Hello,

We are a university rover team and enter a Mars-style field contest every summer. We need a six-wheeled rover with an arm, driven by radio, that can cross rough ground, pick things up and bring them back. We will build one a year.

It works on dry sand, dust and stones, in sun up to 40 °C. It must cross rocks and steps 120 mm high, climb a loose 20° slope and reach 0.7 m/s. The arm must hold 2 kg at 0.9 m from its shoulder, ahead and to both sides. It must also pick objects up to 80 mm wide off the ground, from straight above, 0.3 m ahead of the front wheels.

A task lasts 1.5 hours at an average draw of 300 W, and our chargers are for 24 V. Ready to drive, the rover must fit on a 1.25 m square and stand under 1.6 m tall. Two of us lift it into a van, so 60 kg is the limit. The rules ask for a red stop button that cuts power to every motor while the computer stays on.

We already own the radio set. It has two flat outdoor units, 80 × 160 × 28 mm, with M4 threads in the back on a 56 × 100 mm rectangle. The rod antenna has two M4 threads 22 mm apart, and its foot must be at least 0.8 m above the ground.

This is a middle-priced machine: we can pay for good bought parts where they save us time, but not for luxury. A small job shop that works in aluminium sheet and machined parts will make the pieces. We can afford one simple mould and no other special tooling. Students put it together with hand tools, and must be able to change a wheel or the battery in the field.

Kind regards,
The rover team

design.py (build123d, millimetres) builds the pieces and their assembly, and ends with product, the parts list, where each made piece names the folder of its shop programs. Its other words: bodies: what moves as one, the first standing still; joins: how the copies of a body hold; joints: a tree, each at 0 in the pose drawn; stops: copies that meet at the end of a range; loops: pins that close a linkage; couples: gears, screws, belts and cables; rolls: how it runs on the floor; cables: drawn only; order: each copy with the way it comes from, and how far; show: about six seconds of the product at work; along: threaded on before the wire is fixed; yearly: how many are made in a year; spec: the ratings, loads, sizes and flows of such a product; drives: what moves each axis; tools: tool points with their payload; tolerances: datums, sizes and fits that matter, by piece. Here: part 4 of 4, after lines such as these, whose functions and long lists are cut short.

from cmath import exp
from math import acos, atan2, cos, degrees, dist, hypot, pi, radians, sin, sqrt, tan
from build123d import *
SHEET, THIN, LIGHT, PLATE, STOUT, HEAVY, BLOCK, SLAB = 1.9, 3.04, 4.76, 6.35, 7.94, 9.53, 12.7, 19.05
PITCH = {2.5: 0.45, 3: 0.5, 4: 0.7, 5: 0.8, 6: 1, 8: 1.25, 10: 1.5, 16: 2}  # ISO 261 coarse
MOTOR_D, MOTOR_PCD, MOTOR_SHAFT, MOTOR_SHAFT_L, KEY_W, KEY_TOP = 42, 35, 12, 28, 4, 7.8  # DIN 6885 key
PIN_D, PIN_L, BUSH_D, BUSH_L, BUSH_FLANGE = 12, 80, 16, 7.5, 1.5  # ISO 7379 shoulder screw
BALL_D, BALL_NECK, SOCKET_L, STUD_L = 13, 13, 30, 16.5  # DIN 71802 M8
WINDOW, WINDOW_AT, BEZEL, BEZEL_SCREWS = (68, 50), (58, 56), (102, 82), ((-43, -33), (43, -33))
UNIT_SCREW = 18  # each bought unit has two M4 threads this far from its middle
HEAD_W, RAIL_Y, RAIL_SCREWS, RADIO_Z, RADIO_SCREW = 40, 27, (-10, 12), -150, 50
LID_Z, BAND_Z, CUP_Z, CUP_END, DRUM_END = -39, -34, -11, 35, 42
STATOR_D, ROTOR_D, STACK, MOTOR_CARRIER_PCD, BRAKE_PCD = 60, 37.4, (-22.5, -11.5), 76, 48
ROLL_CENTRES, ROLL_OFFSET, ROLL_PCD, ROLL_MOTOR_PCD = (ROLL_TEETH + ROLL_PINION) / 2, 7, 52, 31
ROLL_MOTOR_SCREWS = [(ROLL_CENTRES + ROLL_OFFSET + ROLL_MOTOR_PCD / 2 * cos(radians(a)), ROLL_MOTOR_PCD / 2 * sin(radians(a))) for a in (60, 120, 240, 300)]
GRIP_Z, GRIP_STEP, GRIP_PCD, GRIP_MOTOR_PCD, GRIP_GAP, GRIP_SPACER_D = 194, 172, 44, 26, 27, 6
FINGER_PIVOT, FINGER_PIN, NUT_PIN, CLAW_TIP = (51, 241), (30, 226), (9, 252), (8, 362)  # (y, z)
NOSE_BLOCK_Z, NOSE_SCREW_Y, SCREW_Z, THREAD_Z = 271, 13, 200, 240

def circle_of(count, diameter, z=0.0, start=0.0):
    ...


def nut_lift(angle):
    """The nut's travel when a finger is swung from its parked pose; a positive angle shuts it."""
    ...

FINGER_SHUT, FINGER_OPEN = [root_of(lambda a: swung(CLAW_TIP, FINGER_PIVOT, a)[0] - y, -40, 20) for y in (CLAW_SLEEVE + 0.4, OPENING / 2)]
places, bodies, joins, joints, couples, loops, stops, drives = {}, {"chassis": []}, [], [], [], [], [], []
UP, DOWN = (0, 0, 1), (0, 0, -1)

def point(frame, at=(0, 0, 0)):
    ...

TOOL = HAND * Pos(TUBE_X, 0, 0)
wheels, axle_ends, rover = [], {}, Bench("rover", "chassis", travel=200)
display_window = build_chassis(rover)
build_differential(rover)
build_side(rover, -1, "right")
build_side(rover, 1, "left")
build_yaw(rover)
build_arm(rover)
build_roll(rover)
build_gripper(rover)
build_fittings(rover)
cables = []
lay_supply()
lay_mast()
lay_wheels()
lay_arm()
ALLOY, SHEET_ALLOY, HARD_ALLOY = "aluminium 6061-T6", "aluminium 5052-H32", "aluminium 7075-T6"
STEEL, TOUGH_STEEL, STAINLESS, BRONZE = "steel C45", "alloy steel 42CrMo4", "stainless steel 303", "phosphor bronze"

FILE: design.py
BLUE, BLACK, GREY, WHITE, TAN, CARBON = "#1560b0 plastic", "#1c1e22 plastic", "#a8aaae plastic", "#dfe1e8 plastic", "#b8945a rubber", "#33353d plastic"
WHEEL_MOTOR = "brushless geared motor 24 V 60 W, 61:1, 7 N m, 53 rpm, with encoder and spring-applied brake 0.2 N m"
YAW_MOTOR = "brushless geared motor 24 V 40 W, 36:1, 7 N m, with multi-turn absolute encoder and spring-applied brake 0.2 N m"
ROLL_MOTOR = "geared motor 24 V 12 W, 150:1, 2 N m, with encoder and suppression"
GRIP_MOTOR = "geared motor 24 V 15 W, 19:1, 0.45 N m, with encoder and suppression"
JOINT_MOTOR = "frameless brushless motor 60 x 11, 24 V 100 W, 0.6 N m, with Hall sensors"
BRAKE = "spring-applied brake 24 V 5 W, 0.7 N m"
PLANETARY = "planetary gear set 10:1, module 0.5, 60 x 9"
BALL_JOINT = "DIN 71802 ball joint M8, long stud"
SWITCH = "battery disconnect switch 22 mm, 24 V 50 A"
STOP = "emergency stop button 22 mm, latching, normally closed contact 24 V 3 A"


def made(folder, material, finish=None):
    return {"folder": folder, "material": material, "finish": finish or material}


def bought(name, grams=None, finish=None, **more):
    return {"bought": name, **({"grams": grams} if grams else {}), **({"finish": finish} if finish else {}), **more}


def male(d, top, tip, pitch=None):
    return {"male": True, "d": d, "pitch": pitch or PITCH[d], "from": [0, 0, top], "to": [0, 0, tip]}


def female(d, at, way, depth, pitch=None):
    return {"male": False, "d": d, "pitch": pitch or PITCH[d], "from": list(at), "to": list(Vector(at) + Vector(way) * depth)}


def thread_ring(d, pcd, depth):
    return [female(d, place.position, DOWN, depth) for place in circle_of(4, pcd, start=45)]


UNIT_THREADS = [female(4, (x, 0, 0), UP, 8) for x in (-UNIT_SCREW, UNIT_SCREW)]
OPEN_TURNS = -360 * nut_lift(FINGER_OPEN) / PITCH[8]

product = {
    "name": "Six-wheeled rocker-bogie rover with arm",
    "yearly": 1,
    "pieces": {
        "Tub": made("tub", SHEET_ALLOY),
        "Clinch nut M5": bought("CLINCH M5"),
        "Standoff M3x10": bought("STANDOFF M3x10"),
        "Battery tray": made("battery_tray", SHEET_ALLOY),
        "Nose": made("nose", SHEET_ALLOY),
        "Clinch nut M4": bought("CLINCH M4"),
        "Wing wall": made("wing_wall", SHEET_ALLOY),
        "Chin": made("chin", SHEET_ALLOY),
        "Deck": made("deck", ALLOY),
        "Rear wall": made("rear_wall", SHEET_ALLOY),
        "Mast doubler": made("mast_doubler", ALLOY),
        "Cross tube": made("cross_tube", ALLOY),
        "Bar post": made("bar_post", ALLOY),
        "Axle flange": made("axle_flange", ALLOY),
        "Fore deck": made("fore_deck", SHEET_ALLOY),
        "Hood": made("hood", SHEET_ALLOY),
        "Display": bought("battery monitor display 24 V 0.5 W", 60, "#22242a plastic", threads=[female(3, (x, y, 0), DOWN, 7) for x, y in BEZEL_SCREWS]),
        "Bezel": made("bezel", SHEET_ALLOY),
        "Button screw M3x8": bought("ISO7380 M3x8", finish="blackened steel"),
        "Stub axle": made("stub_axle", STAINLESS),
        "Cap screw M6x50": bought("ISO4762 M6x50"),
        "Lock nut M6": bought("ISO7040 M6"),
        "Grommet": bought("split rubber cable grommet 16 x 5", 2, "black rubber", material="rubber"),
        "Side cloth": bought("self-adhesive filter cloth 0.5, cut for the tub's side", 3, BLACK, material="PA6"),
        "Hood cloth": bought("self-adhesive filter cloth 0.5, cut for the hood", 2, BLACK, material="PA6"),
        "Differential bar": made("differential_bar", ALLOY),
        "Bar boss": made("bar_boss", ALLOY),
        "Bar plug": made("bar_plug", ALLOY),
        "Pivot bush": made("pivot_bush", BRONZE),
        "Guide saddle": made("guide_saddle", "PETG", BLACK),
        "Shoulder screw": bought("ISO 7379 shoulder screw 12 x 80, M10, 12.9", 95, "steel", threads=[male(10, -PIN_L, -PIN_L - 16)]),
        "Lock nut M10": bought("ISO7040 M10"),
        "Guide strap": made("guide_strap", "PETG", BLACK),
        "Nylon patch sunk screw M5x65": bought("ISO10642 M5x65"),
        "Motor driver": bought("dual motor driver 24 V 2 x 10 A, 25 A peak, CAN, with brake outputs", 95, "#1c1e22 anodised aluminium", threads=UNIT_THREADS),
        "Converter": bought("DC converter 24 V to 12 V or 5 V, 60 W", 90, "aluminium", threads=UNIT_THREADS),
        "Computer": bought("embedded computer 12 V 25 W with CAN, USB and powered Ethernet", 320, "#1c1e22 anodised aluminium", threads=UNIT_THREADS),
        "Main fuse": bought("MIDI fuse 40 A 32 V in its holder", 45, BLACK, threads=UNIT_THREADS),
        "Contactor": bought("contactor 100 A, coil 24 V 3 W", 190, BLACK, threads=UNIT_THREADS),
        "Navigation unit": bought("inertial navigation unit 5 V 1 W", 55, "#b02820 plastic", threads=UNIT_THREADS),
        "Nylon patch screw M4x8": bought("ISO7380 M4x8"),
        "Stop button": bought(STOP, 35, "#c0202a plastic", threads=[male(22, 0, -14, 1.5)]),
        "Stop contact": bought(STOP, 30, BLACK, threads=[female(22, (0, 0, 0), DOWN, 14, 1.5)]),
        "Main switch knob": bought(SWITCH, 30, BLACK, threads=[male(22, 0, -14, 1.5)]),
        "Main switch body": bought(SWITCH, 90, BLACK, threads=[female(22, (0, 0, 0), DOWN, 14, 1.5)]),
        "Power board": made("power_board", "FR4", "green plastic"),
        "Ball stud": bought(BALL_JOINT, 18, "zinc steel", threads=[male(8, -BALL_NECK, -BALL_NECK - STUD_L)]),
        "Ball socket": bought(BALL_JOINT, 32, "zinc steel", threads=[female(8, (SOCKET_L, 0, 0), (-1, 0, 0), 15)]),
        "Tie rod": made("tie_rod", STAINLESS),
        "Rocker plate": made("rocker_plate", ALLOY),
        "Bearing ring": made("bearing_ring", ALLOY),
        "Rear leg": made("rear_leg", ALLOY),
        "Leg seat": made("leg_seat", ALLOY),
        "Axle boss": made("axle_boss", ALLOY),
        "Rocker web": made("rocker_web", ALLOY),
        "Bearing 6005 inner": bought("BEARING 6005"),
        "Bearing 6005 outer": bought("BEARING 6005"),
        "Rocker spacer": made("rocker_spacer", ALLOY),
        "Lever": made("lever", HARD_ALLOY, "#1560b0 anodised aluminium"),
        "Button screw M8x20": bought("ISO7380 M8x20"),
        "Bogie arch": made("bogie_arch", ALLOY),
        "Bogie sleeve": made("bogie_sleeve", ALLOY),
        "Middle boss": made("middle_boss", ALLOY),
        "Spring pin": bought("ISO 8752 spring pin 8 x 80", 19, "steel"),
        "Stub washer": made("stub_washer", STAINLESS),
        "Lock nut M16": bought("ISO7040 M16"),
        "Axle sleeve": made("axle_sleeve", ALLOY),
        "Bearing 6812 inner": bought("ball bearing 6812 2RS, 60 x 78 x 10", 38, "steel"),
        "Bearing 6812 outer": bought("ball bearing 6812 2RS, 60 x 78 x 10", 66, "steel"),
        "Rim": made("rim", "PA12", BLACK),
        "Insert M5": bought("INSERT M5x7"),
        "Tyre half": made("tyre_half", "rubber NR", TAN),
        "Foam ring": made("foam_ring", "foam", "grey foam"),
        "Wheel gearmotor": bought(WHEEL_MOTOR, 700, "steel", threads=thread_ring(4, MOTOR_PCD, 8)),
        "Wheel gearmotor shaft": bought(WHEEL_MOTOR, 40, "steel"),
        "Motor plate": made("motor_plate", ALLOY),
        "Button screw M4x12": bought("ISO7380 M4x12"),
        "Drive hexagon": made("drive_hexagon", STAINLESS),
        "Set screw M4x5": bought("ISO4026 M4x5"),
        "Wheel disc": made("wheel_disc", ALLOY),
        "Nylon patch screw M5x10": bought("ISO7380 M5x10"),
        "Hub shield": made("hub_shield", ALLOY),
        "Axle collar": made("axle_collar", "PETG", BLUE),
        "Sunk screw M5x12": bought("ISO10642 M5x12"),
        "Axle cap": made("axle_cap", "PETG", BLUE),
        "Button screw M2.5x8": bought("ISO7380 M2.5x8"),
        "Base plate": made("base_plate", ALLOY),
        "Yaw housing": made("yaw_housing", ALLOY),
        "Cap screw M5x16": bought("ISO4762 M5x16"),
        "Yaw skirt": made("yaw_skirt", "PETG", BLUE),
        "Bearing 6810 inner": bought("ball bearing 6810 2RS, 50 x 65 x 7", 18, "steel"),
        "Bearing 6810 outer": bought("ball bearing 6810 2RS, 50 x 65 x 7", 34, "steel"),
        "Yaw spindle": made("yaw_spindle", ALLOY),
        "Turret": made("turret", ALLOY),
        "Sunk screw M5x20": bought("ISO10642 M5x20"),
        "Cap screw M8x20": bought("ISO4762 M8x20"),
        "Yaw gearmotor": bought(YAW_MOTOR, 500, "blackened steel", threads=thread_ring(4, MOTOR_PCD, 8)),
        "Yaw gearmotor shaft": bought(YAW_MOTOR, 40, "steel"),
        "Yaw motor mount": made("yaw_motor_mount", ALLOY),
        "Yaw pinion": made("yaw_pinion", STEEL, "blackened steel"),
        "Yaw gear": made("yaw_gear", HARD_ALLOY),
        "Dowel 6x16": bought("ISO 8734 hardened dowel pin 6 x 16", 3.6, "steel"),
        "Cap screw M5x30": bought("ISO4762 M5x30"),
        "Belly plate": made("belly_plate", SHEET_ALLOY),
        "Drum cup": made("drum_cup", ALLOY),
        "Bearing 6801 inner": bought("BEARING 6801"),
        "Bearing 6801 outer": bought("BEARING 6801"),
        "Dowel 6x20": bought("ISO 8734 hardened dowel pin 6 x 20", 4.4, "steel"),
        "Eccentric shaft": made("eccentric_shaft", TOUGH_STEEL),
        "Bearing 6804 inner": bought("BEARING 6804"),
        "Bearing 6804 outer": bought("BEARING 6804"),
        "Cycloid disc": made("cycloid_disc", TOUGH_STEEL),
        "Output carrier": made("output_carrier", HARD_ALLOY),
        "Dowel 6x28": bought("ISO 8734 hardened dowel pin 6 x 28", 6.2, "steel"),
        "Output roller": made("output_roller", BRONZE),
        "Drum end plate": made("drum_end_plate", ALLOY),
        "Sunk screw M3x12": bought("ISO10642 M3x12"),
        "Planetary ring": bought(PLANETARY, 35, "steel"),
        "Planet carrier": bought(PLANETARY, 85, "steel"),
        "Sun pinion": bought(PLANETARY, 3, "steel"),
        "Motor carrier": made("motor_carrier", ALLOY),
        "Bearing 688 inner": bought("BEARING 688"),
        "Bearing 688 outer": bought("BEARING 688"),
        "Joint stator": bought(JOINT_MOTOR, 140, "copper"),
        "Cap screw M3x10": bought("ISO4762 M3x10", finish="blackened steel"),
        "Rotor shaft": made("rotor_shaft", TOUGH_STEEL),
        "Joint rotor": bought(JOINT_MOTOR, 62, "steel"),
        "Blue band": made("drum_band", "PETG", BLUE),
        "Band spacer": bought("spacer tube 4.5 x 3.2 x 23", 1.4, "zinc steel"),
        "Drum lid": made("drum_lid", ALLOY),
        "Joint brake": bought(BRAKE, 115, "blackened steel", threads=[female(3, place.position, UP, 7) for place in circle_of(3, BRAKE_PCD, BAND_Z)]),
        "Brake disc": bought(BRAKE, 14, "steel"),
        "Encoder magnet": bought("diametrically magnetised disc magnet 6 x 3", 0.64, "chrome"),
        "Cap screw M3x35": bought("ISO4762 M3x35", finish="blackened steel"),
        "Socket foot": made("socket_foot", ALLOY),
        "Tube socket": made("tube_socket", ALLOY),
        "Sunk screw M4x12": bought("ISO10642 M4x12"),
        "Shoulder output plate": made("shoulder_output_plate", ALLOY),
        "Button screw M6x16": bought("ISO7380 M6x16"),
        "Dowel 5x14": bought("ISO 8734 hardened dowel pin 5 x 14", 2.2, "steel"),
        "Shoulder idler plate": made("shoulder_idler_plate", ALLOY),
        "Bearing 6802 inner": bought("BEARING 6802"),
        "Bearing 6802 outer": bought("BEARING 6802"),
        "Encoder board": made("encoder_board", "FR4", "green plastic"),
        "Encoder cap": made("encoder_cap", "PETG", GREY),
        "Button screw M3x16": bought("ISO7380 M3x16", finish="blackened steel"),
        "Upper arm tube": bought("carbon-fibre tube 36 x 32, cut to length", 86, CARBON, material="carbon fibre"),
        "Fork base": made("fork_base", ALLOY),
        "Gusset": made("gusset", ALLOY),
        "Cable tie": bought("cable tie 200 x 4.8", 1, BLACK, material="PA6", flexible=True),
        "Black band": made("drum_band", "PETG", BLACK),
        "Elbow output plate": made("elbow_output_plate", ALLOY),
        "Idler plate": made("idler_plate", ALLOY),
        "Forearm tube": bought("carbon-fibre tube 36 x 32, cut short", 47, CARBON, material="carbon fibre"),
        "Wrist cheek": made("wrist_cheek", ALLOY),
        "Roll plate": made("roll_plate", ALLOY),
        "Wrist output plate": made("wrist_output_plate", ALLOY),
        "Roll gearmotor": bought(ROLL_MOTOR, 200, "steel", threads=[female(3, (x - ROLL_CENTRES, y, 0), DOWN, 6) for x, y in ROLL_MOTOR_SCREWS]),
        "Roll gearmotor shaft": bought(ROLL_MOTOR, 8, "steel"),
        "Roll pinion": made("roll_pinion", STEEL, "blackened steel"),
        "Roll housing": made("roll_housing", ALLOY, "#1c1e22 anodised aluminium"),
        "Bearing 6805 inner": bought("BEARING 6805"),
        "Bearing 6805 outer": bought("BEARING 6805"),
        "Roll gear": made("roll_gear", HARD_ALLOY, "#4a4c50 anodised aluminium"),
        "Circlip 25": bought("DIN 471 retaining clip 25 x 1.2", 2, "blackened steel", material="spring steel", flexible=True),
        "Cap screw M4x16": bought("ISO4762 M4x16"),
        "Grip housing": made("grip_housing", "PETG", BLACK),
        "Grip spacer": bought("spacer tube 6 x 4.2 x 70", 2.7, "aluminium"),
        "Grip disc": made("grip_disc", ALLOY),
        "Grip plate": made("grip_plate", ALLOY),
        "Grip gearmotor": bought(GRIP_MOTOR, 190, "steel", threads=thread_ring(3, GRIP_MOTOR_PCD, 6)),
        "Grip gearmotor shaft": bought(GRIP_MOTOR, 6, "steel"),
        "Cap screw M4x80": bought("ISO4762 M4x80", finish="blackened steel"),
        "Lead screw": made("lead_screw", STAINLESS),
        "Grip nut": made("grip_nut", BRONZE),
        "Thrust block": made("thrust_block", ALLOY),
        "Bearing 626 inner": bought("BEARING 626"),
        "Bearing 626 outer": bought("BEARING 626"),
        "Finger": made("finger", "PETG", "#e8e4d8 plastic"),
        "Finger claw": made("claw", ALLOY),
        "Claw sleeve": bought("rubber end cap 5 x 12, 2 mm wall", 0.8, "black rubber", material="rubber", flexible=True),
        "Cap screw M3x40": bought("ISO4762 M3x40", finish="blackened steel"),
        "Lock nut M3": bought("ISO10511 M3"),
        "Grip link": made("grip_link", ALLOY),
        "Finger pin": bought("grooved clevis pin 5 x 36, stainless", 6, "stainless steel"),
        "E-clip 4": bought("DIN6799 4"),
        "Link pin": bought("grooved clevis pin 5 x 42, stainless", 7, "stainless steel"),
        "Nose bracket": made("nose_bracket", "PETG", BLUE),
        "Camera": bought("USB camera 5 V 1 W", 35, BLACK, threads=[female(6, (0, 0, 0), DOWN, 8)]),
        "Thumb screw": bought("thumb screw M6 x 11", 9, BLACK, threads=[male(6, 0, -11)]),
        "Battery": bought("lithium iron phosphate battery 24 V 25 Ah with protection board and thermistor, leads at the end", 6000, "#20242c plastic"),
        "Battery strap": made("battery_strap", SHEET_ALLOY),
        "Battery pad": bought("self-adhesive foam strip 38 x 3", 3, "black foam", material="foam"),
        "Nylon patch screw M5x8": bought("ISO7380 M5x8"),
        "Lid": made("lid", SHEET_ALLOY, "white paint"),
        "Mast foot": made("mast_foot", "PETG", GREY),
        "Nylon patch screw M5x16": bought("ISO7380 M5x16"),
        "Mast tube": bought("carbon-fibre tube 20 x 16, cut to length", 100, CARBON, material="carbon fibre"),
        "Mast head": made("mast_head", "PETG", GREY),
        "Radio rail": made("radio_rail", ALLOY),
        "Radio": bought("outdoor radio 2.4 GHz, 12 V 6 W over Ethernet", 260, WHITE, threads=[female(4, (x, y, 0), UP, 8) for x in (-28, 28) for y in (-RADIO_SCREW, RADIO_SCREW)]),
        "Antenna": bought("omnidirectional antenna 2.4 GHz 8 dBi", 280, "#d8d8d0 plastic", threads=[female(4, (0, 0, z), (-1, 0, 0), 13) for z in RAIL_SCREWS]),
        "Nylon patch cap screw M4x55": bought("ISO4762 M4x55"),
    },
    "bodies": bodies, "joins": joins, "joints": joints, "stops": stops, "loops": loops, "couples": couples, "drives": drives,
    "rolls": {"along": [0, -1, 0], "wheels": wheels},
    # The arm holds 2 kg at full reach. Straight ahead the controller keeps that load within 0.8 m of the yaw axis,
    # or the rover may pitch about its bogie pivots
    "tools": [{"on": "Finger claw-1", "at": point(TOOL, (0, 0, CLAW_TIP[1] - 10)), "payload_kg": 2}],
    # The fork dowels' holes are reamed through both pieces once these are screwed up; each program shows its share
    "tolerances": {"together": [["Turret", "Shoulder output plate"], ["Fork base", "Elbow output plate"], ["Fork base", "Wrist output plate"]]},
    "cables": cables,
    "order": rover.steps,
    "show": [{"move": {"roll": 400}, "seconds": 1.5},
             {"move": {"shoulder": 110, "elbow": -50, "wrist": 5, "yaw": 20, "grip screw": OPEN_TURNS}, "seconds": 2},
             {"move": {"tool roll": 90, "grip screw": 0}, "seconds": 1},
             {"move": {"shoulder": 40, "elbow": -30, "wrist": -40, "yaw": -60}, "seconds": 2}],
    "spec": {"grams": 55000, "volts": 24, "watts": 300, "run_hours": 1.5, "use": "vehicle, outdoor"},
}
product["pieces"]["Lead screw"]["threads"] = [male(8, THREAD_Z, NOSE_BLOCK_Z)]
product["pieces"]["Grip nut"]["threads"] = [female(8, (0, 0, BLOCK / 2), DOWN, BLOCK)]
